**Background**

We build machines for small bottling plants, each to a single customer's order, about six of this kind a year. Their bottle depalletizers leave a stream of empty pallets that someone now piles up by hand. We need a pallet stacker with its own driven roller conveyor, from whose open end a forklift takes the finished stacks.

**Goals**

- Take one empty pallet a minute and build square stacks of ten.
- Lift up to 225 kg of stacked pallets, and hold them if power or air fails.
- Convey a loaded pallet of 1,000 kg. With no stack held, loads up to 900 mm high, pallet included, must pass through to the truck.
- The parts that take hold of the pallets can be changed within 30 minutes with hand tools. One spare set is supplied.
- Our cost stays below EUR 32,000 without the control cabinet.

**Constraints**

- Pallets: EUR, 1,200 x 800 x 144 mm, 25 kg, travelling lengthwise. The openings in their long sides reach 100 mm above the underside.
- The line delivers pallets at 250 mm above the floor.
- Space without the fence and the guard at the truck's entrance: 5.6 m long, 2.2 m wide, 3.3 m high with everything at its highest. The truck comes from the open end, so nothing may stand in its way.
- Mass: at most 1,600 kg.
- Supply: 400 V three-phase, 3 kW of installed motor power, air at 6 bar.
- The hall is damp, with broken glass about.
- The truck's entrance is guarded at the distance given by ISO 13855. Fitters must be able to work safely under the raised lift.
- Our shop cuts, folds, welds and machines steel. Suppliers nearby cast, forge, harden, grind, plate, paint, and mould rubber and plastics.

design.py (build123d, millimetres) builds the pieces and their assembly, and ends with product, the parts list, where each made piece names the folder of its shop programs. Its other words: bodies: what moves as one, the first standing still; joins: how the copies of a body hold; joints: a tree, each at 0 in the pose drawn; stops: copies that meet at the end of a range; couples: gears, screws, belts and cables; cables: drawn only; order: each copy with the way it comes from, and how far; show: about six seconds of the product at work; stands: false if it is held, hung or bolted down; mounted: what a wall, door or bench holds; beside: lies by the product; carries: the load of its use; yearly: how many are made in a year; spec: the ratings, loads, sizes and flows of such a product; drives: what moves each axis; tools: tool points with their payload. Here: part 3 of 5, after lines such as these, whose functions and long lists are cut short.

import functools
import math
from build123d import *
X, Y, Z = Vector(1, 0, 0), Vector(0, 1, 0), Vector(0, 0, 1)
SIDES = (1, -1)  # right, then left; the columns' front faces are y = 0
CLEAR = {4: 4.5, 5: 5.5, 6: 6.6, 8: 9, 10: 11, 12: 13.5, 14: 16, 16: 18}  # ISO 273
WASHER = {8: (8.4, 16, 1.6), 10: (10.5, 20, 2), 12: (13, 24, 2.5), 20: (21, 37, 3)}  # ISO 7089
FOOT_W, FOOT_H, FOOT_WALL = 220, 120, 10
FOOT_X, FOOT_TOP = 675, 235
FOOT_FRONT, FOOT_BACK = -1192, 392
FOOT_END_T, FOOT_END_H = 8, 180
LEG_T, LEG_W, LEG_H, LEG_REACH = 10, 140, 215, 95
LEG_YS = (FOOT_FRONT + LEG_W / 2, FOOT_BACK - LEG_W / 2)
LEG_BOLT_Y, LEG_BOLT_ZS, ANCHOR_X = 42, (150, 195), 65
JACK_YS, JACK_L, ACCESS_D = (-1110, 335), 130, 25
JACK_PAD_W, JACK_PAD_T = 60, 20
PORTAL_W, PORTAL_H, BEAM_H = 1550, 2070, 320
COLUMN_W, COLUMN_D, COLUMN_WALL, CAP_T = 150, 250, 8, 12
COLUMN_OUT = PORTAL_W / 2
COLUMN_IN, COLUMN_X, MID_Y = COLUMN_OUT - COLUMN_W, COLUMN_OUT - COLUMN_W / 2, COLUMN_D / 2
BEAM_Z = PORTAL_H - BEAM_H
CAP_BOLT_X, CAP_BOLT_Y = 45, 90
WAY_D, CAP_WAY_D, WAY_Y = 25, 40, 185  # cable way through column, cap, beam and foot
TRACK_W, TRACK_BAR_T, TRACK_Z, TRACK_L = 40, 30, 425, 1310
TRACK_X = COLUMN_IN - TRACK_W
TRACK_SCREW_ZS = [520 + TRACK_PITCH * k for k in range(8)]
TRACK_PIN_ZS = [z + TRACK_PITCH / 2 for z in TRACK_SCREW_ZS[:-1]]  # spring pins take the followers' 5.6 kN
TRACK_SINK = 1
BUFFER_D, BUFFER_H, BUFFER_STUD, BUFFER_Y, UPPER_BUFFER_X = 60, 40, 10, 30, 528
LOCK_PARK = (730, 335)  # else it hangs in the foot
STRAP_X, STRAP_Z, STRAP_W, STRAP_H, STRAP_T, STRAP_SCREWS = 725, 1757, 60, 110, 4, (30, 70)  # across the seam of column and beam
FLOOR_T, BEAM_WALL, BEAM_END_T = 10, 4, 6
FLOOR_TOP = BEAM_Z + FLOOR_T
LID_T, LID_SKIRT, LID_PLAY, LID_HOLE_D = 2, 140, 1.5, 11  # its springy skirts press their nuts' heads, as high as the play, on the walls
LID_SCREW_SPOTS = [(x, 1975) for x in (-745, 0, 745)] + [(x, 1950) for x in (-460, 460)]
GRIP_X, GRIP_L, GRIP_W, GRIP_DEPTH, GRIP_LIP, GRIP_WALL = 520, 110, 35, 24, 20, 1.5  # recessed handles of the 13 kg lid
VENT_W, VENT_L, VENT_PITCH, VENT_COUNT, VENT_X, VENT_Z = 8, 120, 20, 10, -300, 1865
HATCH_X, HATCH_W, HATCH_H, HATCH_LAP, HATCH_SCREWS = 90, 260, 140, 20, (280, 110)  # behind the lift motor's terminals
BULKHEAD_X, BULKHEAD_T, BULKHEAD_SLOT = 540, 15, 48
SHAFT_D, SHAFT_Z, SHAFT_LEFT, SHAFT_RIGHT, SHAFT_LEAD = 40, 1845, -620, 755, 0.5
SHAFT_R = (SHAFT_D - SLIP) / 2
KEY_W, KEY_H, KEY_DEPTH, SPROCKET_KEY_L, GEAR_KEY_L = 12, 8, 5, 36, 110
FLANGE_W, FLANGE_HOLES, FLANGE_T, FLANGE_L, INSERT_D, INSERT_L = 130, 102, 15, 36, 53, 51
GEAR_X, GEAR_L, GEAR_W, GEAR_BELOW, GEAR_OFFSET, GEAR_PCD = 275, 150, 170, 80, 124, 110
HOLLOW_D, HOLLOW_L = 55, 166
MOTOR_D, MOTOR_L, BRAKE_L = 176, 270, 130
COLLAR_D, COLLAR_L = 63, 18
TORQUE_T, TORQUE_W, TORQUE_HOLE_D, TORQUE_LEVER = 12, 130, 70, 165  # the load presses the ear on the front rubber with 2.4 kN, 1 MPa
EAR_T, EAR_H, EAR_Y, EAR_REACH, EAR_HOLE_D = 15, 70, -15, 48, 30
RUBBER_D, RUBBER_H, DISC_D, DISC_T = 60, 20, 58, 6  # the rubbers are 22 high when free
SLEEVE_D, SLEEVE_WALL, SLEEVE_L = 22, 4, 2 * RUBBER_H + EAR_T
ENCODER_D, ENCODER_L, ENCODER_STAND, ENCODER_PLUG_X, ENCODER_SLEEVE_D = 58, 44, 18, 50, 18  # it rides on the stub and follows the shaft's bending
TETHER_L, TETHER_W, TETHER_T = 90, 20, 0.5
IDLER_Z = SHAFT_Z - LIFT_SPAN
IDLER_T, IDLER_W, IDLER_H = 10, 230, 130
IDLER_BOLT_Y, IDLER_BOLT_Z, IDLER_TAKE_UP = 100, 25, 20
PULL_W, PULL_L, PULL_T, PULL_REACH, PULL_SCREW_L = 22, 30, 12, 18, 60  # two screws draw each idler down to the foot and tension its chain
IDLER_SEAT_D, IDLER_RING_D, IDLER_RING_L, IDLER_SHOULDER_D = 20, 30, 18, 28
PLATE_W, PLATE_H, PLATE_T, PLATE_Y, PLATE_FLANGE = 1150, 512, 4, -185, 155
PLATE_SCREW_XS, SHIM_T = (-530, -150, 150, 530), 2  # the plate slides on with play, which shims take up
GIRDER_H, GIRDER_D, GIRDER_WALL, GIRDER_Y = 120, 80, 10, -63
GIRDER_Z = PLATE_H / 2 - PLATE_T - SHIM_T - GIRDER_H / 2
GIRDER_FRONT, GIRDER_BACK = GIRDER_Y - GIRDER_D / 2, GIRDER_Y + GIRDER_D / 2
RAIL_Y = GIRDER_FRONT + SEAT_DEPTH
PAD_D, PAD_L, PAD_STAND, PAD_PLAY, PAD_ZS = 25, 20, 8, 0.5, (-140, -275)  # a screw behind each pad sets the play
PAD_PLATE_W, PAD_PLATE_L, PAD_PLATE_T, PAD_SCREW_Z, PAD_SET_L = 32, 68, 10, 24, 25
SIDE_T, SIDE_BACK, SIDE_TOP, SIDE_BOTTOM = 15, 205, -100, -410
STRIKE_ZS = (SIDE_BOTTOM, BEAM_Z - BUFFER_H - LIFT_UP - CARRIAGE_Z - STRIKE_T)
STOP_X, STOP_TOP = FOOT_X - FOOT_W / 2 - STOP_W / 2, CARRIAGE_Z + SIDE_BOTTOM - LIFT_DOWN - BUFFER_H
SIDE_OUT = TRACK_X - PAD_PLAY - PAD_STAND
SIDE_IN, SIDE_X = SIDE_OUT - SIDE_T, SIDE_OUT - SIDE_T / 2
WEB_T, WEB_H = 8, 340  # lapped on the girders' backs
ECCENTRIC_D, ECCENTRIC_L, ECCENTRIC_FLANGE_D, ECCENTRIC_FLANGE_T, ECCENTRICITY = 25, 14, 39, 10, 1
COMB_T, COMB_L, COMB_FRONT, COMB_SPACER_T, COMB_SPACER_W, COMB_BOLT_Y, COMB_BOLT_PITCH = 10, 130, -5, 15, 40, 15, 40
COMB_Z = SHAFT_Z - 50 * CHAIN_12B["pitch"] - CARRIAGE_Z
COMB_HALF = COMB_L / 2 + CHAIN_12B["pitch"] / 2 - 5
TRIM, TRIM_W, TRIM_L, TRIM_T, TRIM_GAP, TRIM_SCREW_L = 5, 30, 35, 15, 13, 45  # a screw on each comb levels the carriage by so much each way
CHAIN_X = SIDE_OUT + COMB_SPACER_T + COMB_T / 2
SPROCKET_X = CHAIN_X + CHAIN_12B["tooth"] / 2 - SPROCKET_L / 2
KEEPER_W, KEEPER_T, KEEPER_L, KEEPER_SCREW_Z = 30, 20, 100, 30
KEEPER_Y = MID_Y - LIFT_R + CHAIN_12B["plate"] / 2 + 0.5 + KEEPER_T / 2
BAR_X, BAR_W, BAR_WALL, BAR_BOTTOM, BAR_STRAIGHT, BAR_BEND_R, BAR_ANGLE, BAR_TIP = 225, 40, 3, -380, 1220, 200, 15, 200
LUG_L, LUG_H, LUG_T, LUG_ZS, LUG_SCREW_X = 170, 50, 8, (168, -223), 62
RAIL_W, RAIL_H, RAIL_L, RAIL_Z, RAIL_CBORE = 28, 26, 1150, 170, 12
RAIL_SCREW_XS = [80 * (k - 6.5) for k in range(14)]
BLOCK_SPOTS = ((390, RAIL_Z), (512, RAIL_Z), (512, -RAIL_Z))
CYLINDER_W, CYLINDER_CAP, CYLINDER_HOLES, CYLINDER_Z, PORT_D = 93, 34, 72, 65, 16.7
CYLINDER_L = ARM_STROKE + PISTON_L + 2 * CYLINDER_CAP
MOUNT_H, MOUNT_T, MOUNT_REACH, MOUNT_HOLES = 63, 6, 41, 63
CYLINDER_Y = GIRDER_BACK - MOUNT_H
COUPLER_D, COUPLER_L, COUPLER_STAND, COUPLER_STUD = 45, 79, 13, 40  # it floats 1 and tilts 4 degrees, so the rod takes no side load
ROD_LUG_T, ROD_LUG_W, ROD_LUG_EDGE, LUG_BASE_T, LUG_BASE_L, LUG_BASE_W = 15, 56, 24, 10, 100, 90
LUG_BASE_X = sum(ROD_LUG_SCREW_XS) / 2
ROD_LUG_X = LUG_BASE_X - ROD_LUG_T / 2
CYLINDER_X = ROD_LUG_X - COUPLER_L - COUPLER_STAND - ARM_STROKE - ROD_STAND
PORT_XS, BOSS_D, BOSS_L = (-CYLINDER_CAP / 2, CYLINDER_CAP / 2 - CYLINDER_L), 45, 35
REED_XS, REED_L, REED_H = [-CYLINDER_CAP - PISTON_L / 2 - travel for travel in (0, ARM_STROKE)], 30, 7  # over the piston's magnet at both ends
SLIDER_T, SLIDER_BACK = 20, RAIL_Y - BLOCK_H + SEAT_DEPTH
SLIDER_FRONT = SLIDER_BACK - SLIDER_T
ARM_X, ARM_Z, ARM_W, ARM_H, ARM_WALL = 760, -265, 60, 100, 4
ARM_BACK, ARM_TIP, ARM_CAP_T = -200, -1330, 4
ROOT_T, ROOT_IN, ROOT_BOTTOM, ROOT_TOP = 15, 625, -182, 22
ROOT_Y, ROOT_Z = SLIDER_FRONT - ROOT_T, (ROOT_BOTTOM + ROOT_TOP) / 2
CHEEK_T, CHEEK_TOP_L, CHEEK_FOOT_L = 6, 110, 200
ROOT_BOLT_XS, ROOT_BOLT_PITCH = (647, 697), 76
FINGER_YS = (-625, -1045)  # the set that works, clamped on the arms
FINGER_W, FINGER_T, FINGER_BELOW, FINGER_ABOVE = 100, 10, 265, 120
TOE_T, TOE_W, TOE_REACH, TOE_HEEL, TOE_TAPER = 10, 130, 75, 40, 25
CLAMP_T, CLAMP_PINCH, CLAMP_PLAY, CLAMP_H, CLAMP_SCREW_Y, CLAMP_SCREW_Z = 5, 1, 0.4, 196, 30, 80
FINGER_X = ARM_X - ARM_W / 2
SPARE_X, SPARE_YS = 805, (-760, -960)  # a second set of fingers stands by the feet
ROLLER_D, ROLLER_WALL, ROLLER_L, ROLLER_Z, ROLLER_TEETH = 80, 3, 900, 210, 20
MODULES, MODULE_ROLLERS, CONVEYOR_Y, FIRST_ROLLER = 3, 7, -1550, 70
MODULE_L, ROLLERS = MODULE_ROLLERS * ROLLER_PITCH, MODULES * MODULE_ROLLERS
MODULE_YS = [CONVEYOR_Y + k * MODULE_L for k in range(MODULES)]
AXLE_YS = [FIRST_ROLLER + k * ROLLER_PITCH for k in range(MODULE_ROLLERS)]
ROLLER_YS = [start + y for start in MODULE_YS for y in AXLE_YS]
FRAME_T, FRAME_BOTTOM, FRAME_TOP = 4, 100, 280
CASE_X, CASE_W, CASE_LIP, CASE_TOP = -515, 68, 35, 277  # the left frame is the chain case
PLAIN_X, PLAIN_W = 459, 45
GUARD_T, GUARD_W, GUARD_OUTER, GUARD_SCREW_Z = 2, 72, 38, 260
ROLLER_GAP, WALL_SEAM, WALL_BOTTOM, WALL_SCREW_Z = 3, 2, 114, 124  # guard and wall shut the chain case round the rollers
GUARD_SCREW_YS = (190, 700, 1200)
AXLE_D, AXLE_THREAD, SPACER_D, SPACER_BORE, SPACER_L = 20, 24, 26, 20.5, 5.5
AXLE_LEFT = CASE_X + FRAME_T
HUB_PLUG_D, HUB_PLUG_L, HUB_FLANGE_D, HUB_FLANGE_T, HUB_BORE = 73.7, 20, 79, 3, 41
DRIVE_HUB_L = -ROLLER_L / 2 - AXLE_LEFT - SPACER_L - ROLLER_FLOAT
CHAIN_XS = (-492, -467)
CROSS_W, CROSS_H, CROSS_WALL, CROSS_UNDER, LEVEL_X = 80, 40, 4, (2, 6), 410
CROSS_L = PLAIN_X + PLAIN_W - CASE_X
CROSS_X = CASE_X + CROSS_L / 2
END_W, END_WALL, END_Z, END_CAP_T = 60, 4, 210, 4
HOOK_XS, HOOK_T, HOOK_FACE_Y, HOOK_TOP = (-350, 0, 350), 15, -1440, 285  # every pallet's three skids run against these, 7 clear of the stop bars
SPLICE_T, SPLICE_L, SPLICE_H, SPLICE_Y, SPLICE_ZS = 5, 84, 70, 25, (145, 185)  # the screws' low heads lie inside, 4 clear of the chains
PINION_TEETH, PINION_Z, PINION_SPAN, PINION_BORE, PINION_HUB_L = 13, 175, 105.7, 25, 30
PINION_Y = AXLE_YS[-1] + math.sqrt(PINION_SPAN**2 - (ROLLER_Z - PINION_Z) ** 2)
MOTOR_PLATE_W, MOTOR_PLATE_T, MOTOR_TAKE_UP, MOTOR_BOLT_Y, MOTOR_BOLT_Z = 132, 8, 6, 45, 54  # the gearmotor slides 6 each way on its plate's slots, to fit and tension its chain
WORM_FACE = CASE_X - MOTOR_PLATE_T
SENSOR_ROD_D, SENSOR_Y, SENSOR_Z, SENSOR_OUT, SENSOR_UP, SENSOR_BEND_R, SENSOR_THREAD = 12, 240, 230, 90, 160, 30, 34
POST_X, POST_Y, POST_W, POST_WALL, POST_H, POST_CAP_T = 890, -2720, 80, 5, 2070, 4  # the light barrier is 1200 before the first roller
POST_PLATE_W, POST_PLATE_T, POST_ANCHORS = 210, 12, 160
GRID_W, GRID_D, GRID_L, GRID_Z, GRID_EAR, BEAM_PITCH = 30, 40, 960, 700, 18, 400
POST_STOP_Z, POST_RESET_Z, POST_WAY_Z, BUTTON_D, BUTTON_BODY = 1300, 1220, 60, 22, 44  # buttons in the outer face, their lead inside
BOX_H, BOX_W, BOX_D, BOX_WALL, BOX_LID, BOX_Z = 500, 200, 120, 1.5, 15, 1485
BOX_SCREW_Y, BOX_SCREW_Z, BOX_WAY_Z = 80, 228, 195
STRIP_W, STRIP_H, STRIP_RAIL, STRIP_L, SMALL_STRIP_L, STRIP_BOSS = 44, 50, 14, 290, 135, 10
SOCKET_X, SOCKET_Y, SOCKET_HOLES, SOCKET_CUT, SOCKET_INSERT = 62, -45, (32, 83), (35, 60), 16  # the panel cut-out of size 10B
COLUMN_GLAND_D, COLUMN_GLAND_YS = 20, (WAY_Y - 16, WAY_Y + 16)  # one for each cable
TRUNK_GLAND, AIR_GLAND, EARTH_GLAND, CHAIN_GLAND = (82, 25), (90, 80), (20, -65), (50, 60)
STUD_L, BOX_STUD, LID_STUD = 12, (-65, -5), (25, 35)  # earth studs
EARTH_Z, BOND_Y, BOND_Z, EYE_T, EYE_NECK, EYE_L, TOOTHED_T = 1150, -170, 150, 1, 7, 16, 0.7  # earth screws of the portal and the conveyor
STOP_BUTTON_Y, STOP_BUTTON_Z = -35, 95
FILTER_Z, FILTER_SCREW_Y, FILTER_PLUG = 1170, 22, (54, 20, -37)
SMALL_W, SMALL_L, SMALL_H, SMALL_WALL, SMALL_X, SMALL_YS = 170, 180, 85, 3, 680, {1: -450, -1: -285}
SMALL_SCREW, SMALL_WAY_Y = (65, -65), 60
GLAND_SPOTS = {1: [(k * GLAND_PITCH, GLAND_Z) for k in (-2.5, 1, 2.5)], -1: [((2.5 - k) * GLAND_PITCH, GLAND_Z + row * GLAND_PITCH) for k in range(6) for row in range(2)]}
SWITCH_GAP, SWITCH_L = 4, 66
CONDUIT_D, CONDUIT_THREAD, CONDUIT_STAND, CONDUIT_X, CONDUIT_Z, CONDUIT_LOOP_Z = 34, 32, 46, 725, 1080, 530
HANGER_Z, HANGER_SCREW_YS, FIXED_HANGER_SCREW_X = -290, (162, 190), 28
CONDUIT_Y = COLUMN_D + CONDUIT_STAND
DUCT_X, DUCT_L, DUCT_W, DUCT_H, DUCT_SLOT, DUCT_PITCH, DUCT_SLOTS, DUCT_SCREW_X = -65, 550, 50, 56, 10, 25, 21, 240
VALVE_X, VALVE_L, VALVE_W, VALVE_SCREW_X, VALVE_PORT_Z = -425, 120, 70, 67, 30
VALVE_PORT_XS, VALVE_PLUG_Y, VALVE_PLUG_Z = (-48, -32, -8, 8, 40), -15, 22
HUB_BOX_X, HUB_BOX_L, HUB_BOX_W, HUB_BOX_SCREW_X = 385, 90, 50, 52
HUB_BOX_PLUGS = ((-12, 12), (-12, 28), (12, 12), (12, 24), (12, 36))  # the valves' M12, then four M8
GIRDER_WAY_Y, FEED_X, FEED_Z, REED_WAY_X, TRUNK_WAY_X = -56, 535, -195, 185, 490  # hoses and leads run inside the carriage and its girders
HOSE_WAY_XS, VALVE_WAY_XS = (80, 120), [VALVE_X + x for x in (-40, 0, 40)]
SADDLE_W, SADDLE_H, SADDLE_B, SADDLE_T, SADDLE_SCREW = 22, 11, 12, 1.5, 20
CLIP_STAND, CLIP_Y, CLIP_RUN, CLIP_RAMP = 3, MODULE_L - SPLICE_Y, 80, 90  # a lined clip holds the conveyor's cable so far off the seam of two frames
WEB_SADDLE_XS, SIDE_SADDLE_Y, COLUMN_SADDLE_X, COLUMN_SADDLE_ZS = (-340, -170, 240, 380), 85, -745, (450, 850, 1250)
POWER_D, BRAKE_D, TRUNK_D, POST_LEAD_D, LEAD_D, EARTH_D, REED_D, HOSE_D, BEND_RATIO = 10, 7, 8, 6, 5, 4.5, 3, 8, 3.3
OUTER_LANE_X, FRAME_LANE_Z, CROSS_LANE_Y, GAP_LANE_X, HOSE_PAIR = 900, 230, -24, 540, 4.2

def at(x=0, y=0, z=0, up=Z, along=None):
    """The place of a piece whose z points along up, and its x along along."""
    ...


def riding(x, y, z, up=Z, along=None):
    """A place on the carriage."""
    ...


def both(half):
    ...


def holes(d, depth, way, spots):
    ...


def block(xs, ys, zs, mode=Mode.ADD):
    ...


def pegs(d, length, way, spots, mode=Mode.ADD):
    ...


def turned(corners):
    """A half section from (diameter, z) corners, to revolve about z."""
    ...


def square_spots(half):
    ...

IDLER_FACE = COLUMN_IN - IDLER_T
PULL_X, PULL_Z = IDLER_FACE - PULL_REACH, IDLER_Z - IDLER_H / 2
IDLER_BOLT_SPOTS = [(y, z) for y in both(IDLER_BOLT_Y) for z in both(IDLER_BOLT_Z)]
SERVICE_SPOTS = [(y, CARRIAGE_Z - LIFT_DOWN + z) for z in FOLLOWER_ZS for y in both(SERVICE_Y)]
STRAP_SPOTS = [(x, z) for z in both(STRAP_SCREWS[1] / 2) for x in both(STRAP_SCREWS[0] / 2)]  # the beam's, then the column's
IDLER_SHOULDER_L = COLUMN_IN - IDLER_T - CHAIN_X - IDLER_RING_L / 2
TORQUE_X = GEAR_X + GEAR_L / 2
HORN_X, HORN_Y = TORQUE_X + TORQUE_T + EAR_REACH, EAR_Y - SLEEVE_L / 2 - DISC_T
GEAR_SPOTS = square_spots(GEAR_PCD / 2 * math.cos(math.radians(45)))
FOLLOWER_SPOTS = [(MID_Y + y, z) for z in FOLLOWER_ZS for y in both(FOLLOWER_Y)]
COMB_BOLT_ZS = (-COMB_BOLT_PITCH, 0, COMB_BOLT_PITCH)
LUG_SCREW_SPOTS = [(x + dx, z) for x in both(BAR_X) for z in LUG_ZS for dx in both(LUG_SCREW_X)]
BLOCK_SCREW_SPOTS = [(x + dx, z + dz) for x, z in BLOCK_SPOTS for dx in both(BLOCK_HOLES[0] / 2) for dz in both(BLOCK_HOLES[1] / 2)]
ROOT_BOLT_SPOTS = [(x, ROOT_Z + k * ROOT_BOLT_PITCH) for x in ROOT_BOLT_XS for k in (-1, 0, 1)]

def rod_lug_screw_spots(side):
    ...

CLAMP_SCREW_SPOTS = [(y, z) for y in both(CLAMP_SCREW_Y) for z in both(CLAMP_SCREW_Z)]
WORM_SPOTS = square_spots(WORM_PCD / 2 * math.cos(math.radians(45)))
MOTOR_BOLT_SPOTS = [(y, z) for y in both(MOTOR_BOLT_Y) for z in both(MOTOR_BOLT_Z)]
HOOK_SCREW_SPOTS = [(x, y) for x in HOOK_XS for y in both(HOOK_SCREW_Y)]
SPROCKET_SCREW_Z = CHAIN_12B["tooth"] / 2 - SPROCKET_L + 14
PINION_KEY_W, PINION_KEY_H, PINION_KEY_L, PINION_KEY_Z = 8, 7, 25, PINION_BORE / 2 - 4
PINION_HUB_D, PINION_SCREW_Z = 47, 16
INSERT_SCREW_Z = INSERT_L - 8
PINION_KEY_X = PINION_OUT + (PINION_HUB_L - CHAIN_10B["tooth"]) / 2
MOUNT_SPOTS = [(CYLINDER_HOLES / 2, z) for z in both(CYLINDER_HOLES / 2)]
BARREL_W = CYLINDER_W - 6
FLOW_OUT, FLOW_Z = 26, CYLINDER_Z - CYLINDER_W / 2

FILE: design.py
@functools.cache
def make_flow_valve():
    with BuildPart() as part:
        pegs(PORT_D, 9, Z, [(0, 0, 0)])
        pegs(22, 36, -Z, [(0, 0, 0)])
        pegs(14, FLOW_OUT, Y, [(0, 0, -FLOW_Z)])
        pegs(6, FLOW_Z + 12, -Z, [(0, 0, 9)], Mode.SUBTRACT)
        pegs(5, FLOW_OUT, Y, [(0, 0, -FLOW_Z)], Mode.SUBTRACT)
    return part.part


@functools.cache
def make_reed_switch():
    with BuildPart() as part:
        block(both(REED_L / 2), (-3, 3), (-REED_H, 0))
    return part.part


def make_valve_bank():
    with BuildPart() as part:
        block(both(VALVE_L / 2), both(VALVE_W / 2), (0, 40))
        block(both(VALVE_SCREW_X + 7), (-12, 12), (0, 6))
        for x in VALVE_WAY_XS[:2]:
            block((x - VALVE_X - 13, x - VALVE_X + 13), both(VALVE_W / 2 + 8), (40, 64))
        pegs(14, 12, Y, [(x, VALVE_W / 2, VALVE_PORT_Z) for x in VALVE_PORT_XS])
        pegs(15, 14, X, [(VALVE_L / 2, VALVE_PLUG_Y, VALVE_PLUG_Z)])  # M12 plug: four coils and their common
        holes(CLEAR[4], 6, Z, [(x, 0, 0) for x in both(VALVE_SCREW_X)])
    return part.part


FILTER_X, FILTER_W, SOFT_START_W = 32, 56, 34


def make_filter_regulator():
    with BuildPart() as part:
        block((0, 4), both(FILTER_W / 2 + 2), (-20, 50))
        block((4, 2 * FILTER_X - 4), both(FILTER_W / 2), (-25, 25))
        pegs(44, 105, -Z, [(FILTER_X, 0, -25)])
        pegs(30, 34, Z, [(FILTER_X, 0, 25)])
        pegs(40, 14, X, [(2 * FILTER_X - 4, 0, 0)])
        block((8, 2 * FILTER_X - 8), (FILTER_W / 2, FILTER_W / 2 + SOFT_START_W), (-25, 45))  # soft-start and exhaust valve
        pegs(16, 40, -Z, [(FILTER_X, (FILTER_W + SOFT_START_W) / 2, -25)])  # its silencer
        pegs(16, FILTER_W + SOFT_START_W + 30, Y, [(FILTER_X, -FILTER_W / 2 - 15, 0)])  # the plant's hose plugs in at the front
        pegs(10, 12, Z, [FILTER_PLUG])
        holes(CLEAR[6], 4, X, [(0, y, 40) for y in both(FILTER_SCREW_Y)])
    return part.part


# Electrics

BOX_BODY = BOX_D - BOX_LID
BOX_GLANDS = ((ENCODER_PLUG_X, 0, 1), (*CHAIN_GLAND, 1), *((*spot, -1) for spot in (TRUNK_GLAND, AIR_GLAND, EARTH_GLAND)))
BOX_BOSSES = [(BOX_WALL + STRIP_BOSS, WAY_Y - MID_Y, z) for z in both((STRIP_L + STRIP_RAIL) / 2)]
SMALL_BOSSES = [(x, 0, SMALL_WALL + STRIP_BOSS) for x in both((SMALL_STRIP_L + STRIP_RAIL) / 2)]
SOCKET_SPOTS = [(x, y) for x in both(SOCKET_HOLES[0] / 2) for y in both(SOCKET_HOLES[1] / 2)]


def make_terminal_box():
    with BuildPart() as part:
        block((0, BOX_BODY), both(BOX_W / 2), both(BOX_H / 2))
        fillet(part.edges().filter_by(Axis.X), 4)
        block((BOX_WALL, BOX_BODY), both(BOX_W / 2 - BOX_WALL), (4 - BOX_H / 2, BOX_H / 2 - 4), Mode.SUBTRACT)
        holes(CLEAR[8], BOX_WALL, X, [(0, y, z) for y in both(BOX_SCREW_Y) for z in both(BOX_SCREW_Z)])
        holes(COLUMN_GLAND_D + 0.5, BOX_WALL, X, [(0, y - MID_Y, z) for y in COLUMN_GLAND_YS for z in both(BOX_WAY_Z)])
        pegs(12, STRIP_BOSS, -X, BOX_BOSSES)
        holes(5, STRIP_BOSS, -X, BOX_BOSSES)
        pegs(6, STUD_L, X, [(BOX_WALL, *BOX_STUD)])
        for x, y, s in BOX_GLANDS:
            holes(16, 4, -s * Z, [(x, y, s * BOX_H / 2)])
        with Locations((SOCKET_X, SOCKET_Y, -BOX_H / 2)):
            Box(*SOCKET_CUT, 8, mode=Mode.SUBTRACT)
        holes(4, 4, Z, [(SOCKET_X + x, SOCKET_Y + y, -BOX_H / 2) for x, y in SOCKET_SPOTS])
    return part.part


def make_terminal_box_lid():
    with BuildPart() as part:
        block((0, BOX_LID), both(BOX_W / 2), both(BOX_H / 2))
        fillet(part.edges().filter_by(Axis.X), 4)
        block((0, BOX_LID - BOX_WALL), both(BOX_W / 2 - BOX_WALL), both(BOX_H / 2 - BOX_WALL), Mode.SUBTRACT)
        pegs(12, 2, X, [(BOX_LID, y, z) for y in both(BOX_W / 2 - 15) for z in both(BOX_H / 2 - 15)])  # quarter-turn screws
        pegs(6, STUD_L, -X, [(BOX_LID - BOX_WALL, *LID_STUD)])
        holes(22.4, BOX_WALL, -X, [(BOX_LID, STOP_BUTTON_Y, STOP_BUTTON_Z)])
    return part.part


@functools.cache
def make_terminal_strip(length):
    """Terminals on an EN 60715 rail."""
    with BuildPart() as part:
        block(both(length / 2 + STRIP_RAIL), (-17.5, 17.5), (0, 7.5))
        block(both(length / 2), both(STRIP_W / 2), (7.5, STRIP_H))
        with Locations((0, 0, STRIP_H)), GridLocations(10, 0, int(length / 10) - 1, 1):
            Box(1, STRIP_W, 12, mode=Mode.SUBTRACT)
        holes(CLEAR[5], 7.5, Z, [(x, 0, 0) for x in both((length + STRIP_RAIL) / 2)])
    return part.part


EYE_WIRE_Z = EYE_T + EARTH_D / 2 - 0.1


@functools.cache
def make_earth_eye():
    with BuildPart() as part:
        pegs(12, EYE_T, Z, [(0, 0, 0)])
        block((0, EYE_L), both(2), (0, EYE_T))
        pegs(EARTH_D + 1.5, EYE_L - EYE_NECK, X, [(EYE_NECK, 0, EYE_WIRE_Z)])
        pegs(EARTH_D, EYE_L - EYE_NECK, X, [(EYE_NECK, 0, EYE_WIRE_Z)], Mode.SUBTRACT)
        holes(6.4, EYE_T, Z, [(0, 0, 0)])
    return part.part


def make_supply_socket():
    with BuildPart() as part:
        block(both(SOCKET_HOLES[0] / 2 + 6), both(SOCKET_HOLES[1] / 2 + 5), (-4, 0))
        block((-21, 21), (-36, 36), (-29, 0))
        block((-17, 17), (-32, 32), (-29, -12), Mode.SUBTRACT)
        block(both(SOCKET_CUT[0] / 2 - 0.5), both(SOCKET_CUT[1] / 2 - 2), (0, SOCKET_INSERT))
        holes(CLEAR[4], 4, -Z, [(x, y, 0) for x, y in SOCKET_SPOTS])
    return part.part


def push_button(head):
    with BuildPart() as part:
        revolve(turned([(0, -BUTTON_BODY), (20, -BUTTON_BODY), (20, -12), (BUTTON_D, -12), (BUTTON_D, 0), (30, 0), *head]), Axis.Z)
    return part.part


def make_stop_button():
    return push_button([(30, 14), (22, 14), (22, 22), (40, 22), (40, 30), (28, 36), (0, 36)])


def make_reset_button():
    return push_button([(30, 8), (24, 10), (0, 10)])


SMALL_BODY = SMALL_H - BOX_LID


def junction_box(side):
    with BuildPart() as part:
        with BuildSketch():
            RectangleRounded(SMALL_W, SMALL_L, 6)
        extrude(amount=SMALL_BODY)
        block(both(SMALL_W / 2 - SMALL_WALL), both(SMALL_L / 2 - SMALL_WALL), (SMALL_WALL, SMALL_BODY), Mode.SUBTRACT)
        holes(CLEAR[6], SMALL_WALL, Z, [(x, SMALL_SCREW[1], 0) for x in both(SMALL_SCREW[0])])
        pegs(12, STRIP_BOSS, -Z, SMALL_BOSSES)
        holes(5, STRIP_BOSS, -Z, SMALL_BOSSES)
        holes(16.2, SMALL_WALL, -Y, [(x, SMALL_L / 2, z) for x, z in GLAND_SPOTS[side]])
        if side > 0:
            holes(WAY_D, SMALL_WALL, Z, [(0, SMALL_WAY_Y, 0)])
    return part.part


def make_right_junction_box():
    return junction_box(1)


def make_left_junction_box():
    return junction_box(-1)


@functools.cache
def make_junction_box_lid():
    with BuildPart() as part:
        with BuildSketch():
            RectangleRounded(SMALL_W, SMALL_L, 6)
        extrude(amount=BOX_LID)
        chamfer(part.edges().group_by(Axis.Z)[-1], 2)
        block(both(SMALL_W / 2 - SMALL_WALL), both(SMALL_L / 2 - SMALL_WALL), (0, BOX_LID - SMALL_WALL), Mode.SUBTRACT)
    return part.part


@functools.cache
def make_proximity_switch():
    with BuildPart() as part:
        pegs(18, SWITCH_L - 10, Z, [(0, 0, 0)])
        pegs(14, SWITCH_L + 14, Z, [(0, 0, 0)])  # M12 plug
    return part.part


CELL_X, CELL_H = 28, 44


@functools.cache
def make_photocell():
    """With its clamp for a 12 rod."""
    with BuildPart() as part:
        block((-12, 12), (-12, 12), (-12, 12))
        block((10, CELL_X + 10), (-8, 8), both(CELL_H / 2))
        pegs(11, 2, X, [(CELL_X + 10, 0, 8)])
        Hole(SENSOR_ROD_D / 2)
    return part.part


BEAM_ZS = (-BEAM_PITCH, 0, BEAM_PITCH)


def light_grid(side):
    """Receiver and sender stand the same way up, so that like beams meet; each has its plug at the top, toward the portal."""
    with BuildPart() as part:
        block((-GRID_W, 0), both(GRID_D / 2), both(GRID_L / 2))
        fillet(part.edges().filter_by(Axis.Z), 3)
        block((-3, 0), (-12, 12), both(GRID_L / 2 + GRID_EAR))
        holes(CLEAR[5], 3, -X, [(0, 0, z) for z in both(GRID_L / 2 + GRID_EAR / 2)])
        pegs(15, 14, side * Y, [(-GRID_W / 2, side * GRID_D / 2, GRID_L / 2 - 30)])  # M12 plug
    return part.part


def make_light_grid():
    return light_grid(1)


def make_light_grid_sender():
    return light_grid(-1)


@functools.cache
def make_beam_window():
    with BuildPart() as part:
        block((-4, 0), both(GRID_D / 2 - 3), (-35, 35))
    return part.part


@functools.cache
def make_conduit_fitting():
    with BuildPart() as part:
        revolve(turned([(26, 14), (CONDUIT_THREAD, 14), (CONDUIT_THREAD, 0), (44, 0), (44, -36), (CONDUIT_D + 1, -36), (CONDUIT_D + 1, -8), (26, -8)]), Axis.Z)
    return part.part


def make_cable_duct():
    with BuildPart() as part:
        block(both(DUCT_L / 2), both(DUCT_W / 2), (0, DUCT_H - 2))
        block(both(DUCT_L / 2), both(DUCT_W / 2 - 2), (2, DUCT_H), Mode.SUBTRACT)
        with Locations((0, 0, DUCT_H / 2 + 8)), GridLocations(DUCT_PITCH, 0, DUCT_SLOTS, 1):
            Box(DUCT_SLOT, DUCT_W, DUCT_H, mode=Mode.SUBTRACT)
        holes(CLEAR[4], 2, Z, [(x, 0, 0) for x in both(DUCT_SCREW_X)])
    return part.part


def make_duct_lid():
    with BuildPart() as part:
        block(both(DUCT_L / 2), both(DUCT_W / 2 + 1.5), (-8, 0))
        block(both(DUCT_L / 2), both(DUCT_W / 2), (-8, -2), Mode.SUBTRACT)
    return part.part


PLUG_L, TRUNK_Y, TRUNK_Z = 24, -14, 30


def make_distributor():
    with BuildPart() as part:
        block(both(HUB_BOX_L / 2), both(HUB_BOX_W / 2), (0, 44))
        fillet(part.edges().filter_by(Axis.Z), 4)
        block(both(HUB_BOX_SCREW_X + 7), (-8, 8), (0, 6))
        for d, plugs in ((15, HUB_BOX_PLUGS[:1]), (10, HUB_BOX_PLUGS[1:])):
            pegs(d, PLUG_L, -X, [(-HUB_BOX_L / 2, y, z) for y, z in plugs])
        pegs(18, PLUG_L, X, [(HUB_BOX_L / 2, TRUNK_Y, TRUNK_Z)])
        holes(CLEAR[4], 6, Z, [(x, 0, 0) for x in both(HUB_BOX_SCREW_X)])
    return part.part


# Where each copy stands; in every list the right side comes first.

FOOT_Z = FOOT_TOP - FOOT_H / 2
LEG_SPOTS = [(s * FOOT_X + out * FOOT_W / 2, y, out) for s in SIDES for out in both(s) for y in LEG_YS]  # outer legs, then inner ones
CAP_Z = BEAM_Z - CAP_T
BEARING_XS = (ROLLER_L / 2 + HUB_FLANGE_T, -ROLLER_L / 2 - DRIVE_HUB_L)
CROSS_YS = [start + AXLE_YS[k] for start in MODULE_YS for k in CROSS_UNDER]
SPLICE_FACES = {1: PLAIN_X + FRAME_T, -1: CASE_X}
DRIVE_Y = MODULE_YS[-1] + PINION_Y
TOWARD_PINION = Vector(0, DRIVE_Y - ROLLER_YS[-1], PINION_Z - ROLLER_Z).normalized()
SENSOR_YS = (MODULE_YS[0] + SENSOR_Y, MODULE_YS[-1] + SENSOR_Y)
CELL_Z = SENSOR_Z + SENSOR_UP - CELL_H / 2
DECK_Z, GIRDER_INNER, CROSS_Z = PLATE_H / 2, GIRDER_Z - GIRDER_H / 2, FRAME_BOTTOM - CROSS_H / 2
TORQUE_BOLT = at(HORN_X, MID_Y + HORN_Y, SHAFT_Z + TORQUE_LEVER, up=Y)
STRAPS = [at(s * STRAP_X, 0, STRAP_Z, up=-Y) for s in SIDES]
COMB_TOP = COMB_Z + COMB_HALF
ARM_REAR = ARM_TIP + ARM_CAP_T
FINGERS = ([riding(s * FINGER_X, y, ARM_Z, along=s * X) for s in SIDES for y in FINGER_YS]
           + [at(s * SPARE_X, y, FINGER_BELOW + TOE_T, along=s * X) for s in SIDES for y in SPARE_YS])
FINGER_PINCH = [CLAMP_PINCH] * 4 + [0] * 4

CYLINDERS = [riding(s * CYLINDER_X, CYLINDER_Y, s * CYLINDER_Z, up=s * Z, along=s * X) for s in SIDES]
MOUNTS = [cylinder * at(x, up=way * Z, along=way * X) for cylinder in CYLINDERS for x, way in zip((0, -CYLINDER_L), SIDES)]
COUPLERS = [riding(s * ROD_LUG_X, CYLINDER_Y, s * CYLINDER_Z, up=s * X) for s in SIDES]
BLOCKS = [riding(s * x, RAIL_Y, z, up=-Y) for s in SIDES for x, z in BLOCK_SPOTS]
FOLLOWERS = [riding(s * (SIDE_OUT + ECCENTRIC_FLANGE_T), y, z, up=s * X) for s in SIDES for y, z in FOLLOWER_SPOTS]
FLANGE_BEARINGS = [at(s * BULKHEAD_X, MID_Y, SHAFT_Z, up=-s * X, along=-s * Y) for s in SIDES]
LIFT_SPROCKETS = [at(s * CHAIN_X, MID_Y, SHAFT_Z, up=s * X, along=-Y) for s in SIDES]
COLLARS = [at(GEAR_X + s * HOLLOW_L / 2, MID_Y, SHAFT_Z, up=s * X, along=-s * Z) for s in SIDES]
ROLLER_BEARINGS = [at(x, y, ROLLER_Z, up=-s * X) for s, x in zip(SIDES, BEARING_XS) for y in ROLLER_YS]
AXLE_ENDS = [at(x, y, ROLLER_Z, up=s * X) for s, x in SPLICE_FACES.items() for y in ROLLER_YS]
SPLICE_NUTS = [at(x + s * SPLICE_T, y + dy, z, up=s * X) for s, x in SPLICE_FACES.items() for y in MODULE_YS[1:] for dy in both(SPLICE_Y) for z in SPLICE_ZS]
MOTOR_SPROCKET = at(CHAIN_XS[0], DRIVE_Y, PINION_Z, up=X, along=Z)
MOTOR_PLATE = at(WORM_FACE, DRIVE_Y, PINION_Z, up=X)
TERMINAL_BOX = at(COLUMN_OUT, MID_Y, BOX_Z)
JUNCTION_BOXES = [at(s * SMALL_X, SMALL_YS[s], FOOT_TOP) for s in SIDES]
STRIPS = [TERMINAL_BOX * at(BOX_WALL + STRIP_BOSS, WAY_Y - MID_Y, 0, up=X, along=Z), *(place * Pos(Z=SMALL_WALL + STRIP_BOSS) for place in JUNCTION_BOXES)]
GRIDS = [at(s * (POST_X - POST_W / 2), POST_Y, GRID_Z, along=s * X) for s in SIDES]
CONDUIT_ENDS = [at(CONDUIT_X, CONDUIT_Y, CONDUIT_Z), riding(SIDE_IN - CONDUIT_STAND, CONDUIT_Y, HANGER_Z)]
JUNCTION_GLANDS = [place * at(x, SMALL_L / 2, z, up=Y, along=Z) for s, place in zip(SIDES, JUNCTION_BOXES) for x, z in GLAND_SPOTS[s]]
FRAME_SADDLE_YS = [start + y for start in MODULE_YS for y in GUARD_SCREW_YS]
FRAME_SADDLES = ([at(SPLICE_FACES[1], y, FRAME_LANE_Z, up=X, along=-Y) for y in FRAME_SADDLE_YS[3:]]
                 + [at(CASE_X, y, FRAME_LANE_Z, up=-X, along=Y) for y in FRAME_SADDLE_YS[1:6] + FRAME_SADDLE_YS[-1:]])
CABLE_CLIP = at(SPLICE_FACES[1], MODULE_YS[1] + CLIP_Y, FRAME_LANE_Z, up=X)
COLUMN_SADDLES = [at(COLUMN_SADDLE_X, COLUMN_D, z, up=Y, along=Z) for z in COLUMN_SADDLE_ZS]
CARRIAGE_SADDLES = [riding(x, GIRDER_BACK, 0, up=-Y, along=math.copysign(1, x) * X) for x in WEB_SADDLE_XS] + [riding(SIDE_IN, SIDE_SADDLE_Y, FEED_Z, up=-X, along=-Y)]


def thick(d):
    return WASHER[d][2]


def over(places, d):
    """Where the bolts or nuts lie on these washers."""
    return [place * Pos(Z=thick(d)) for place in places]


def through_tabs(saddles):
    return [place * Pos(0, SADDLE_SCREW, SADDLE_T) for place in saddles]


LEG_WASHERS = [at(x + out * LEG_T, y + dy, z, up=out * X) for x, y, out in LEG_SPOTS for dy in both(LEG_BOLT_Y) for z in LEG_BOLT_ZS]
IDLER_WASHERS = [at(s * IDLER_FACE, MID_Y + y, IDLER_Z + z, up=-s * X) for s in SIDES for y, z in IDLER_BOLT_SPOTS]
BEAM_WASHERS = [at(s * COLUMN_X + x, MID_Y + y, FLOOR_TOP) for s in SIDES for x in both(CAP_BOLT_X) for y in both(CAP_BOLT_Y)]
FOLLOWER_WASHERS = [riding(s * SIDE_IN, y, z, up=-s * X) for s in SIDES for y, z in FOLLOWER_SPOTS]
ROOT_WASHERS = [riding(s * x, ROOT_Y, z, up=-Y) for s in SIDES for x, z in ROOT_BOLT_SPOTS]
PAD_PLATES = [riding(s * SIDE_IN, MID_Y, z, up=-s * X) for s in SIDES for z in PAD_ZS]
PAD_BACK = PAD_L - PAD_STAND - SIDE_T
COMB_WASHERS = [riding(s * SIDE_IN, COMB_BOLT_Y, COMB_Z + z, up=-s * X) for s in SIDES for z in COMB_BOLT_ZS]
ROD_WASHERS = [place * Pos(Z=ROD_LUG_T) for place in COUPLERS]
LID_WASHERS = [at(x, MID_Y + s * COLUMN_D / 2, z, up=s * Y) for s in SIDES for x, z in LID_SCREW_SPOTS]
MOTOR_WASHERS = [MOTOR_PLATE * at(y, z, up=-Z) for y, z in MOTOR_BOLT_SPOTS]
HATCH = at(HATCH_X, COLUMN_D, VENT_Z, up=Y)
BOX_SEALS = [TERMINAL_BOX * at(BOX_WALL, y, z, up=X) for y in both(BOX_SCREW_Y) for z in both(BOX_SCREW_Z)]
SOCKET_SEALS = [TERMINAL_BOX * at(SOCKET_X + x, SOCKET_Y + y, -BOX_H / 2 - 4, up=-Z) for x, y in SOCKET_SPOTS]
JUNCTION_SEALS = [place * Pos(x, SMALL_SCREW[1], SMALL_WALL) for place in JUNCTION_BOXES for x in both(SMALL_SCREW[0])]
EARTH_POINTS = [at(COLUMN_OUT, MID_Y + EARTH_GLAND[1], EARTH_Z, up=X, along=Z), at(FOOT_X - FOOT_W / 2, BOND_Y, BOND_Z, up=-X, along=-Y), at(SPLICE_FACES[1], BOND_Y, BOND_Z, up=X, along=-Y),
                TERMINAL_BOX * at(BOX_WALL, *BOX_STUD, up=X), TERMINAL_BOX * at(BOX_D - BOX_WALL, *LID_STUD, up=-X, along=-Y)]  # three screws, then two studs
EARTH_EYES = [place * Pos(Z=TOOTHED_T) for place in EARTH_POINTS]

places = {
    "Right foot": [at(FOOT_X, 0, FOOT_Z)],
    "Left foot": [at(-FOOT_X, 0, FOOT_Z)],
    "Foot end": [at(s * FOOT_X, y, FOOT_TOP, up=-Y) for s in SIDES for y in (FOOT_FRONT - FOOT_END_T / 2, FOOT_BACK + FOOT_END_T / 2)],
    "Leg": [at(x, y, along=out * X) for x, y, out in LEG_SPOTS],
    "Outer gusset": [at(x, y, up=-out * Y, along=out * X) for x, y, out in LEG_SPOTS if x * out > 0],
    "Inner gusset": [at(x, y, up=-out * Y, along=out * X) for x, y, out in LEG_SPOTS if x * out < 0],
    "Leg washer": LEG_WASHERS,
    "Leg bolt": over(LEG_WASHERS, 10),
    "Jack pad": [at(s * FOOT_X, y, FOOT_TOP - FOOT_H, up=-Z) for s in SIDES for y in JACK_YS],
    "Jack screw": [at(s * FOOT_X, y, JACK_L) for s in SIDES for y in JACK_YS],
    "Jack nut": [at(s * FOOT_X, y, FOOT_TOP - FOOT_H - JACK_PAD_T, up=-Z) for s in SIDES for y in JACK_YS],
    "Right column": [at(COLUMN_X, MID_Y, FOOT_TOP)],
    "Left column": [at(-COLUMN_X, MID_Y, FOOT_TOP)],
    "Column cap": [at(s * COLUMN_X, MID_Y, CAP_Z) for s in SIDES],
    "Track": [at(s * TRACK_X, MID_Y, TRACK_Z, along=s * X) for s in SIDES],
    "Track screw": [at(s * (TRACK_X + TRACK_SINK), MID_Y, z, up=-s * X) for s in SIDES for z in TRACK_SCREW_ZS],
    "Track pin": [at(s * (COLUMN_IN + COLUMN_WALL), MID_Y, z, up=-s * X) for s in SIDES for z in TRACK_PIN_ZS],
    "Stop block": [at(s * STOP_X, BUFFER_Y, STOP_TOP) for s in SIDES],
    "Lower buffer": [at(s * STOP_X, BUFFER_Y, STOP_TOP) for s in SIDES],
    "Upper buffer": [at(s * UPPER_BUFFER_X, BUFFER_Y, BEAM_Z, up=-Z) for s in SIDES],
    "Locking pin": [at(s * LOCK_PARK[0], LOCK_PARK[1], FOOT_TOP) for s in SIDES],
    "Service plug": [at(s * COLUMN_OUT, MID_Y + y, z, up=s * X) for s in SIDES for y, z in SERVICE_SPOTS],
    "Idler plate": [at(s * (COLUMN_IN - IDLER_T / 2), MID_Y, IDLER_Z, up=X) for s in SIDES],
    "Idler pin": [at(s * IDLER_FACE, MID_Y, IDLER_Z, up=-s * X) for s in SIDES],
    "Idler ring": [at(s * (IDLER_FACE - IDLER_SHOULDER_L), MID_Y, IDLER_Z, up=-s * X) for s in SIDES],
    "Idler sprocket": [at(s * CHAIN_X, MID_Y, IDLER_Z, up=X) for s in SIDES],
    "Idler end washer": [at(s * (CHAIN_X - IDLER_RING_L / 2), MID_Y, IDLER_Z, up=-s * X) for s in SIDES],
    "Idler end bolt": [at(s * (CHAIN_X - IDLER_RING_L / 2 - 2), MID_Y, IDLER_Z, up=-s * X) for s in SIDES],
    "Idler washer": IDLER_WASHERS,
    "Idler bolt": [place * Pos(Z=2) for place in IDLER_WASHERS],
    "Idler lug": [at(s * IDLER_FACE, MID_Y + y, PULL_Z, along=-s * X) for s in SIDES for y in both(IDLER_BOLT_Y)],
    "Tension screw": [at(s * PULL_X, MID_Y + y, PULL_Z + PULL_T) for s in SIDES for y in both(IDLER_BOLT_Y)],

    "Beam floor": [at(0, MID_Y, BEAM_Z)],
    "Beam front": [at(0, BEAM_WALL / 2, BEAM_Z, up=-Y)],
    "Beam back": [at(0, COLUMN_D - BEAM_WALL / 2, BEAM_Z, up=-Y)],
    "Right beam end": [at(COLUMN_OUT - BEAM_END_T / 2, MID_Y, FLOOR_TOP, up=X)],
    "Left beam end": [at(BEAM_END_T / 2 - COLUMN_OUT, MID_Y, FLOOR_TOP, up=X)],
    "Bulkhead": [at(s * (BULKHEAD_X + BULKHEAD_T / 2), MID_Y, FLOOR_TOP, up=X) for s in SIDES],
    "Beam washer": BEAM_WASHERS,
    "Beam bolt": over(BEAM_WASHERS, 12),
    "Seam strap": STRAPS,
    "Strap screw": [place * Pos(x, z, STRAP_T) for place in STRAPS for x, z in STRAP_SPOTS],
    "Beam lid": [at(0, MID_Y, PORTAL_H)],
    "Lid handle": [at(x, MID_Y, PORTAL_H - LID_T) for x in both(GRIP_X)],
    "Lid washer": LID_WASHERS,
    "Lid screw": over(LID_WASHERS, 8),
    "Lid nut": [place * Pos(Z=-BEAM_WALL - LID_PLAY) for place in LID_WASHERS],
    "Hatch": [HATCH],
    "Hatch screw": [HATCH * Pos(x, y, BEAM_WALL) for x in both(HATCH_SCREWS[0] / 2) for y in both(HATCH_SCREWS[1] / 2)],
    "Lift shaft": [at(0, MID_Y, SHAFT_Z, up=-Y)],
    "Sprocket key": [at(s * SPROCKET_X, MID_Y - SHAFT_D / 2 + KEY_DEPTH, SHAFT_Z, up=-Y) for s in SIDES],
    "Gear key": [at(GEAR_X, MID_Y - SHAFT_D / 2 + KEY_DEPTH, SHAFT_Z, up=-Y)],
    "Lift gearmotor": [at(GEAR_X, MID_Y, SHAFT_Z)],
    "Lift brake": [at(GEAR_X - GEAR_L / 2 - MOTOR_L, MID_Y, SHAFT_Z + GEAR_OFFSET)],
    "Lift hollow shaft": [at(GEAR_X, MID_Y, SHAFT_Z, up=X, along=-Y)],
    "Shaft collar": COLLARS,
    "Collar screw": [place * at(0, SHAFT_R + 12, COLLAR_L / 2, up=Y) for place in COLLARS],
    "Torque arm": [at(TORQUE_X, MID_Y, SHAFT_Z, up=X)],
    "Torque ear": [at(TORQUE_X + TORQUE_T, MID_Y + EAR_Y - EAR_T / 2, SHAFT_Z + TORQUE_LEVER, up=Y)],
    "Torque anchor": [at(HORN_X, MID_Y, FLOOR_TOP, up=X)],
    "Torque arm screw": [at(TORQUE_X + TORQUE_T, MID_Y + y, SHAFT_Z + z, up=X) for y, z in GEAR_SPOTS],
    "Torque rubber": [TORQUE_BOLT * Pos(Z=DISC_T + z) for z in (0, RUBBER_H + EAR_T)],
    "Torque sleeve": [TORQUE_BOLT * Pos(Z=DISC_T)],
    "Torque washer": [TORQUE_BOLT * Pos(Z=z) for z in (0, DISC_T + SLEEVE_L)],
    "Torque bolt": [TORQUE_BOLT * Pos(Z=2 * DISC_T + SLEEVE_L)],
    "Flange bearing": FLANGE_BEARINGS,
    "Bearing insert": FLANGE_BEARINGS,
    "Insert screw": [place * at(0, SHAFT_R + 8, INSERT_SCREW_Z, up=Y) for place in FLANGE_BEARINGS],
    "Bearing bolt": [place * Pos(x, y, FLANGE_T) for place in FLANGE_BEARINGS for x, y in square_spots(FLANGE_HOLES / 2)],
    "Lift sprocket": LIFT_SPROCKETS,
    "Sprocket screw": [place * at(-SHAFT_R - 20, 0, SPROCKET_SCREW_Z, up=-X) for place in LIFT_SPROCKETS],
    "Lift chain": [at(s * CHAIN_X, MID_Y, SHAFT_Z, up=-X, along=-Z) for s in SIDES],
    "Encoder stub": [at(SHAFT_RIGHT, MID_Y, SHAFT_Z, up=X)],
    "Encoder": [at(COLUMN_OUT, MID_Y, SHAFT_Z, up=X)],
    "Encoder shaft": [at(COLUMN_OUT, MID_Y, SHAFT_Z, up=X)],
    "Encoder screw": [at(COLUMN_OUT + TETHER_T, MID_Y, SHAFT_Z + TETHER_L, up=X)],

    "Girder": [riding(0, GIRDER_Y, -GIRDER_Z, up=-Z, along=-X)],
    "Deck girder": [riding(0, GIRDER_Y, GIRDER_Z)],
    "Carriage web": [riding(0, GIRDER_BACK + WEB_T / 2, 0, up=-Y)],
    "Side plate": [riding(s * SIDE_X, 0, 0, up=X) for s in SIDES],
    "Buffer pad": [riding(s * SIDE_IN, BUFFER_Y, z, along=-s * X) for s in SIDES for z in STRIKE_ZS],
    "Trim lug": [riding(s * SIDE_OUT, COMB_BOLT_Y, COMB_TOP + TRIM_GAP, along=s * X) for s in SIDES],
    "Trim lock nut": [riding(s * CHAIN_X, COMB_BOLT_Y, COMB_TOP + TRIM_GAP + TRIM_T) for s in SIDES],
    "Trim screw": [riding(s * CHAIN_X, COMB_BOLT_Y, COMB_TOP + TRIM_SCREW_L) for s in SIDES],
    "Eccentric": [riding(s * SIDE_OUT, y, z + ECCENTRICITY, up=s * X, along=-Z) for s in SIDES for y, z in FOLLOWER_SPOTS],
    "Follower stud": FOLLOWERS,
    "Follower ring": FOLLOWERS,
    "Follower washer": FOLLOWER_WASHERS,
    "Follower nut": over(FOLLOWER_WASHERS, 20),
    "Wear pad": [place * Pos(Z=PAD_BACK - PAD_L) for place in PAD_PLATES],
    "Pad plate": PAD_PLATES,
    "Pad screw": [place * Pos(0, y, PAD_PLATE_T) for place in PAD_PLATES for y in both(PAD_SCREW_Z)],
    "Pad set screw": [place * Pos(Z=PAD_BACK + PAD_SET_L) for place in PAD_PLATES],
    "Pad lock nut": [place * Pos(Z=PAD_PLATE_T) for place in PAD_PLATES],
    "Chain comb": [riding(s * CHAIN_X, 0, COMB_Z, up=X) for s in SIDES],
    "Comb spacer": [riding(s * (SIDE_OUT + COMB_SPACER_T / 2), COMB_BOLT_Y, COMB_Z, up=X) for s in SIDES],
    "Comb washer": COMB_WASHERS,
    "Comb bolt": over(COMB_WASHERS, 10),
    "Chain keeper": [riding(s * SIDE_OUT, KEEPER_Y, COMB_Z, along=s * X) for s in SIDES],
    "Keeper screw": [riding(s * SIDE_IN, KEEPER_Y, COMB_Z + z, up=-s * X) for s in SIDES for z in both(KEEPER_SCREW_Z)],
    "Rail": [riding(0, RAIL_Y, z, up=-Y) for z in both(RAIL_Z)],
    "Rail screw": [riding(x, RAIL_Y - RAIL_H + RAIL_CBORE, z, up=-Y) for z in both(RAIL_Z) for x in RAIL_SCREW_XS],
    "Guide block": BLOCKS,
    "Block screw": [riding(s * x, SLIDER_FRONT, z, up=-Y) for s in SIDES for x, z in BLOCK_SCREW_SPOTS],
    "Cylinder": CYLINDERS,
    "Piston rod": CYLINDERS,
    "Reed switch": [place * Pos(x, 0, -BARREL_W / 2) for place in CYLINDERS for x in REED_XS],
    "Flow valve": [place * Pos(x, 0, -CYLINDER_W / 2) for place in CYLINDERS for x in PORT_XS],
    "Cylinder mount": MOUNTS,
    "Cylinder screw": [place * at(MOUNT_T, y, z, up=X) for place in MOUNTS for y, z in MOUNT_SPOTS],
    "Mount screw": [place * at(MOUNT_REACH, MOUNT_H - MOUNT_T, z, up=-Y) for place in MOUNTS for z in both(MOUNT_HOLES / 2)],
    "Rod lock nut": [place * at(z=-COUPLER_L, up=-Z) for place in COUPLERS],
    "Rod coupler": COUPLERS,
    "Lug base": [riding(s * LUG_BASE_X, SLIDER_BACK, s * CYLINDER_Z, up=Y) for s in SIDES],
    "Rod lug": [riding(s * ROD_LUG_X, SLIDER_BACK + LUG_BASE_T, s * CYLINDER_Z, up=s * X) for s in SIDES],
    "Rod washer": ROD_WASHERS,
    "Rod nut": over(ROD_WASHERS, 20),
    "Rod lug screw": [riding(s * x, SLIDER_FRONT, z, up=-Y) for s in SIDES for x, z in rod_lug_screw_spots(s)],
    "Right slider": [riding(ROOT_IN, SLIDER_BACK - SLIDER_T / 2, 0, up=-Y)],
    "Left slider": [riding(-ROOT_IN, SLIDER_BACK - SLIDER_T / 2, 0, up=Y, along=-X)],
    "Cross plate": [riding(0, PLATE_Y, 0)],
    "Plate shim": [riding(x, GIRDER_Y, s * (GIRDER_Z + GIRDER_H / 2), up=s * Z) for s in SIDES for x in PLATE_SCREW_XS],
    "Plate screw": [riding(x, GIRDER_Y, s * PLATE_H / 2, up=s * Z) for s in SIDES for x in PLATE_SCREW_XS],
    "Stop bar": [riding(x, PLATE_Y - LUG_T - BAR_W / 2, BAR_BOTTOM) for x in both(BAR_X)],
    "Bar lug": [riding(x, PLATE_Y - LUG_T / 2, z, up=-Y) for x in both(BAR_X) for z in LUG_ZS],
    "Lug screw": [riding(x, PLATE_Y - LUG_T, z, up=-Y) for x, z in LUG_SCREW_SPOTS],
    "Lug nut": [riding(x, PLATE_Y + PLATE_T, z, up=Y) for x, z in LUG_SCREW_SPOTS],

    "Root flange": [riding(s * ROOT_IN, ROOT_Y + ROOT_T / 2, ROOT_Z, up=-s * Y, along=s * X) for s in SIDES],
    "Root cheek": [riding(s * ARM_X + x, ROOT_Y, 0, up=X) for s in SIDES for x in both(s * (ARM_W + CHEEK_T) / 2)],
    "Root rib": [riding(s * ROOT_IN, ROOT_Y, ROOT_Z + z, up=-s * Z, along=s * X) for s in SIDES for z in both(ROOT_BOLT_PITCH / 2)],
    "Root cover": [riding(s * ARM_X, ROOT_Y, 0) for s in SIDES],
    "Arm tube": [riding(s * ARM_X, ARM_BACK, ARM_Z) for s in SIDES],
    "Arm cap": [riding(s * ARM_X, ARM_REAR, ARM_Z, up=-Y) for s in SIDES],
    "Root washer": ROOT_WASHERS,
    "Root bolt": over(ROOT_WASHERS, 12),
    "Finger": FINGERS,
    "Toe": [place * Pos(Z=-FINGER_BELOW) for place in FINGERS],
    "Finger clamp": [place * Pos(X=gap) for place, gap in zip(FINGERS, FINGER_PINCH)],
    "Clamp screw": [place * at(gap + CLAMP_T, y, z, up=X) for place, gap in zip(FINGERS, FINGER_PINCH) for y, z in CLAMP_SCREW_SPOTS],

    "Case frame": [at(CASE_X, y) for y in MODULE_YS[:-1]],
    "Drive frame": [at(CASE_X, MODULE_YS[-1])],
    "Plain frame": [at(PLAIN_X, y) for y in MODULE_YS],
    "Case cap": [at(AXLE_LEFT, y, FRAME_BOTTOM + FRAME_T, up=-Y) for y in (CONVEYOR_Y + FRAME_T / 2, CONVEYOR_Y + MODULES * MODULE_L - FRAME_T / 2)],
    "Cross member": [at(CROSS_X, y, CROSS_Z) for y in CROSS_YS],
    "End member": [at(CROSS_X, CONVEYOR_Y - END_W / 2, END_Z)],
    "End cap": [at(CROSS_X + s * CROSS_L / 2, CONVEYOR_Y - END_W / 2, END_Z, up=s * X) for s in SIDES],
    "Pallet stop": [at(x, CONVEYOR_Y - END_W / 2, END_Z + END_W / 2, up=X) for x in HOOK_XS],
    "Pallet stop screw": [at(x, CONVEYOR_Y - END_W / 2 + y, END_Z + END_W / 2 - END_WALL, up=-Z) for x, y in HOOK_SCREW_SPOTS],
    "Foot bush": [at(CROSS_X + x, y, FRAME_BOTTOM - CROSS_H) for y in CROSS_YS for x in both(LEVEL_X)],
    "Levelling foot": [at(CROSS_X + x, y) for y in CROSS_YS for x in both(LEVEL_X)],
    "Lower levelling nut": [at(CROSS_X + x, y, FRAME_BOTTOM - CROSS_H, up=-Z) for y in CROSS_YS for x in both(LEVEL_X)],
    "Upper levelling nut": [at(CROSS_X + x, y, FRAME_BOTTOM) for y in CROSS_YS for x in both(LEVEL_X)],
    "Splice plate": [at(x + s * SPLICE_T / 2, y, sum(SPLICE_ZS) / 2, up=X) for s, x in SPLICE_FACES.items() for y in MODULE_YS[1:]],
    "Splice bolt": [place * at(z=-SPLICE_T - FRAME_T, up=-Z) for place in SPLICE_NUTS],
    "Splice nut": SPLICE_NUTS,
    "Roller tube": [at(0, y, ROLLER_Z, up=X) for y in ROLLER_YS],
    "Plain hub": [at(ROLLER_L / 2, y, ROLLER_Z, up=X) for y in ROLLER_YS],
    "Drive hub": [at(-ROLLER_L / 2, y, ROLLER_Z, up=-X) for y in ROLLER_YS],
    "Twin sprocket": [at(CHAIN_XS[0], y, ROLLER_Z, up=X, along=Z) for y in ROLLER_YS],
    "Bearing outer ring": ROLLER_BEARINGS,
    "Bearing inner ring": ROLLER_BEARINGS,
    "Axle": [at(AXLE_LEFT, y, ROLLER_Z, up=X) for y in ROLLER_YS],
    "Axle spacer": [place * Pos(Z=-SPACER_L) for place in ROLLER_BEARINGS],
    "Axle bolt": AXLE_ENDS,
    "Roller chain": [at(CHAIN_XS[k % 2], y, ROLLER_Z, up=X) for k, y in enumerate(ROLLER_YS[:-1])],
    "Motor chain": [at(CHAIN_XS[0], ROLLER_YS[-1], ROLLER_Z, up=X, along=TOWARD_PINION)],
    "Motor plate": [MOTOR_PLATE],
    "Motor plate nut": [MOTOR_PLATE * Pos(y, z, MOTOR_PLATE_T + FRAME_T) for y, z in MOTOR_BOLT_SPOTS],
    "Motor plate washer": MOTOR_WASHERS,
    "Motor plate bolt": over(MOTOR_WASHERS, 8),
    "Conveyor gearmotor": [at(WORM_FACE, DRIVE_Y, PINION_Z)],
    "Conveyor output shaft": [at(WORM_FACE, DRIVE_Y, PINION_Z)],
    "Gearmotor screw": [MOTOR_PLATE * Pos(y, z, MOTOR_PLATE_T) for y, z in WORM_SPOTS],
    "Motor key": [at(WORM_FACE + PINION_KEY_X, DRIVE_Y, PINION_Z + PINION_KEY_Z)],
    "Motor sprocket": [MOTOR_SPROCKET],
    "Motor sprocket screw": [MOTOR_SPROCKET * at(-PINION_BORE / 2 - 10, 0, PINION_SCREW_Z, up=-X)],
    "Chain guard": [at(CASE_X, y) for y in MODULE_YS],
    "Guard screw": [at(CASE_X - GUARD_T, start + y, GUARD_SCREW_Z, up=-X) for start in MODULE_YS for y in GUARD_SCREW_YS],
    "Case wall": [at(CASE_X + CASE_W, y, up=X) for y in MODULE_YS],
    "Wall screw": [at(CASE_X + CASE_W + GUARD_T, y, WALL_SCREW_Z, up=X) for y in FRAME_SADDLE_YS],
    "Frame saddle": FRAME_SADDLES,
    "Cable clip": [CABLE_CLIP],
    "Frame saddle screw": through_tabs([*FRAME_SADDLES, CABLE_CLIP]),
    "Sensor rod": [at(CASE_X, y, SENSOR_Z) for y in SENSOR_YS],
    "Sensor rod nut": [at(CASE_X, y, SENSOR_Z, up=-X) for y in SENSOR_YS],
    "Sensor lock nut": [at(AXLE_LEFT, y, SENSOR_Z, up=X) for y in SENSOR_YS],
    "Photocell": [at(CASE_X - SENSOR_OUT, y, CELL_Z) for y in SENSOR_YS],

    "Post": [at(s * POST_X, POST_Y, POST_PLATE_T, along=s * X) for s in SIDES],
    "Post plate": [at(s * POST_X, POST_Y) for s in SIDES],
    "Post cap": [at(s * POST_X, POST_Y, POST_H - POST_CAP_T) for s in SIDES],
    "Light grid": GRIDS[:1],
    "Light grid sender": GRIDS[1:],
    "Beam window": [place * Pos(-GRID_W, 0, z) for place in GRIDS for z in BEAM_ZS],
    "Grid screw": [place * at(-3, 0, z, up=-X) for place in GRIDS for z in both(GRID_L / 2 + GRID_EAR / 2)],
    "Post stop button": [at(s * (POST_X + POST_W / 2), POST_Y, POST_STOP_Z, up=s * X) for s in SIDES],
    "Reset button": [at(s * (POST_X + POST_W / 2), POST_Y, POST_RESET_Z, up=s * X) for s in SIDES],
    "Post grommet": [at(s * (POST_X - POST_W / 2), POST_Y, POST_WAY_Z, up=-s * X) for s in SIDES],

    "Terminal box": [TERMINAL_BOX],
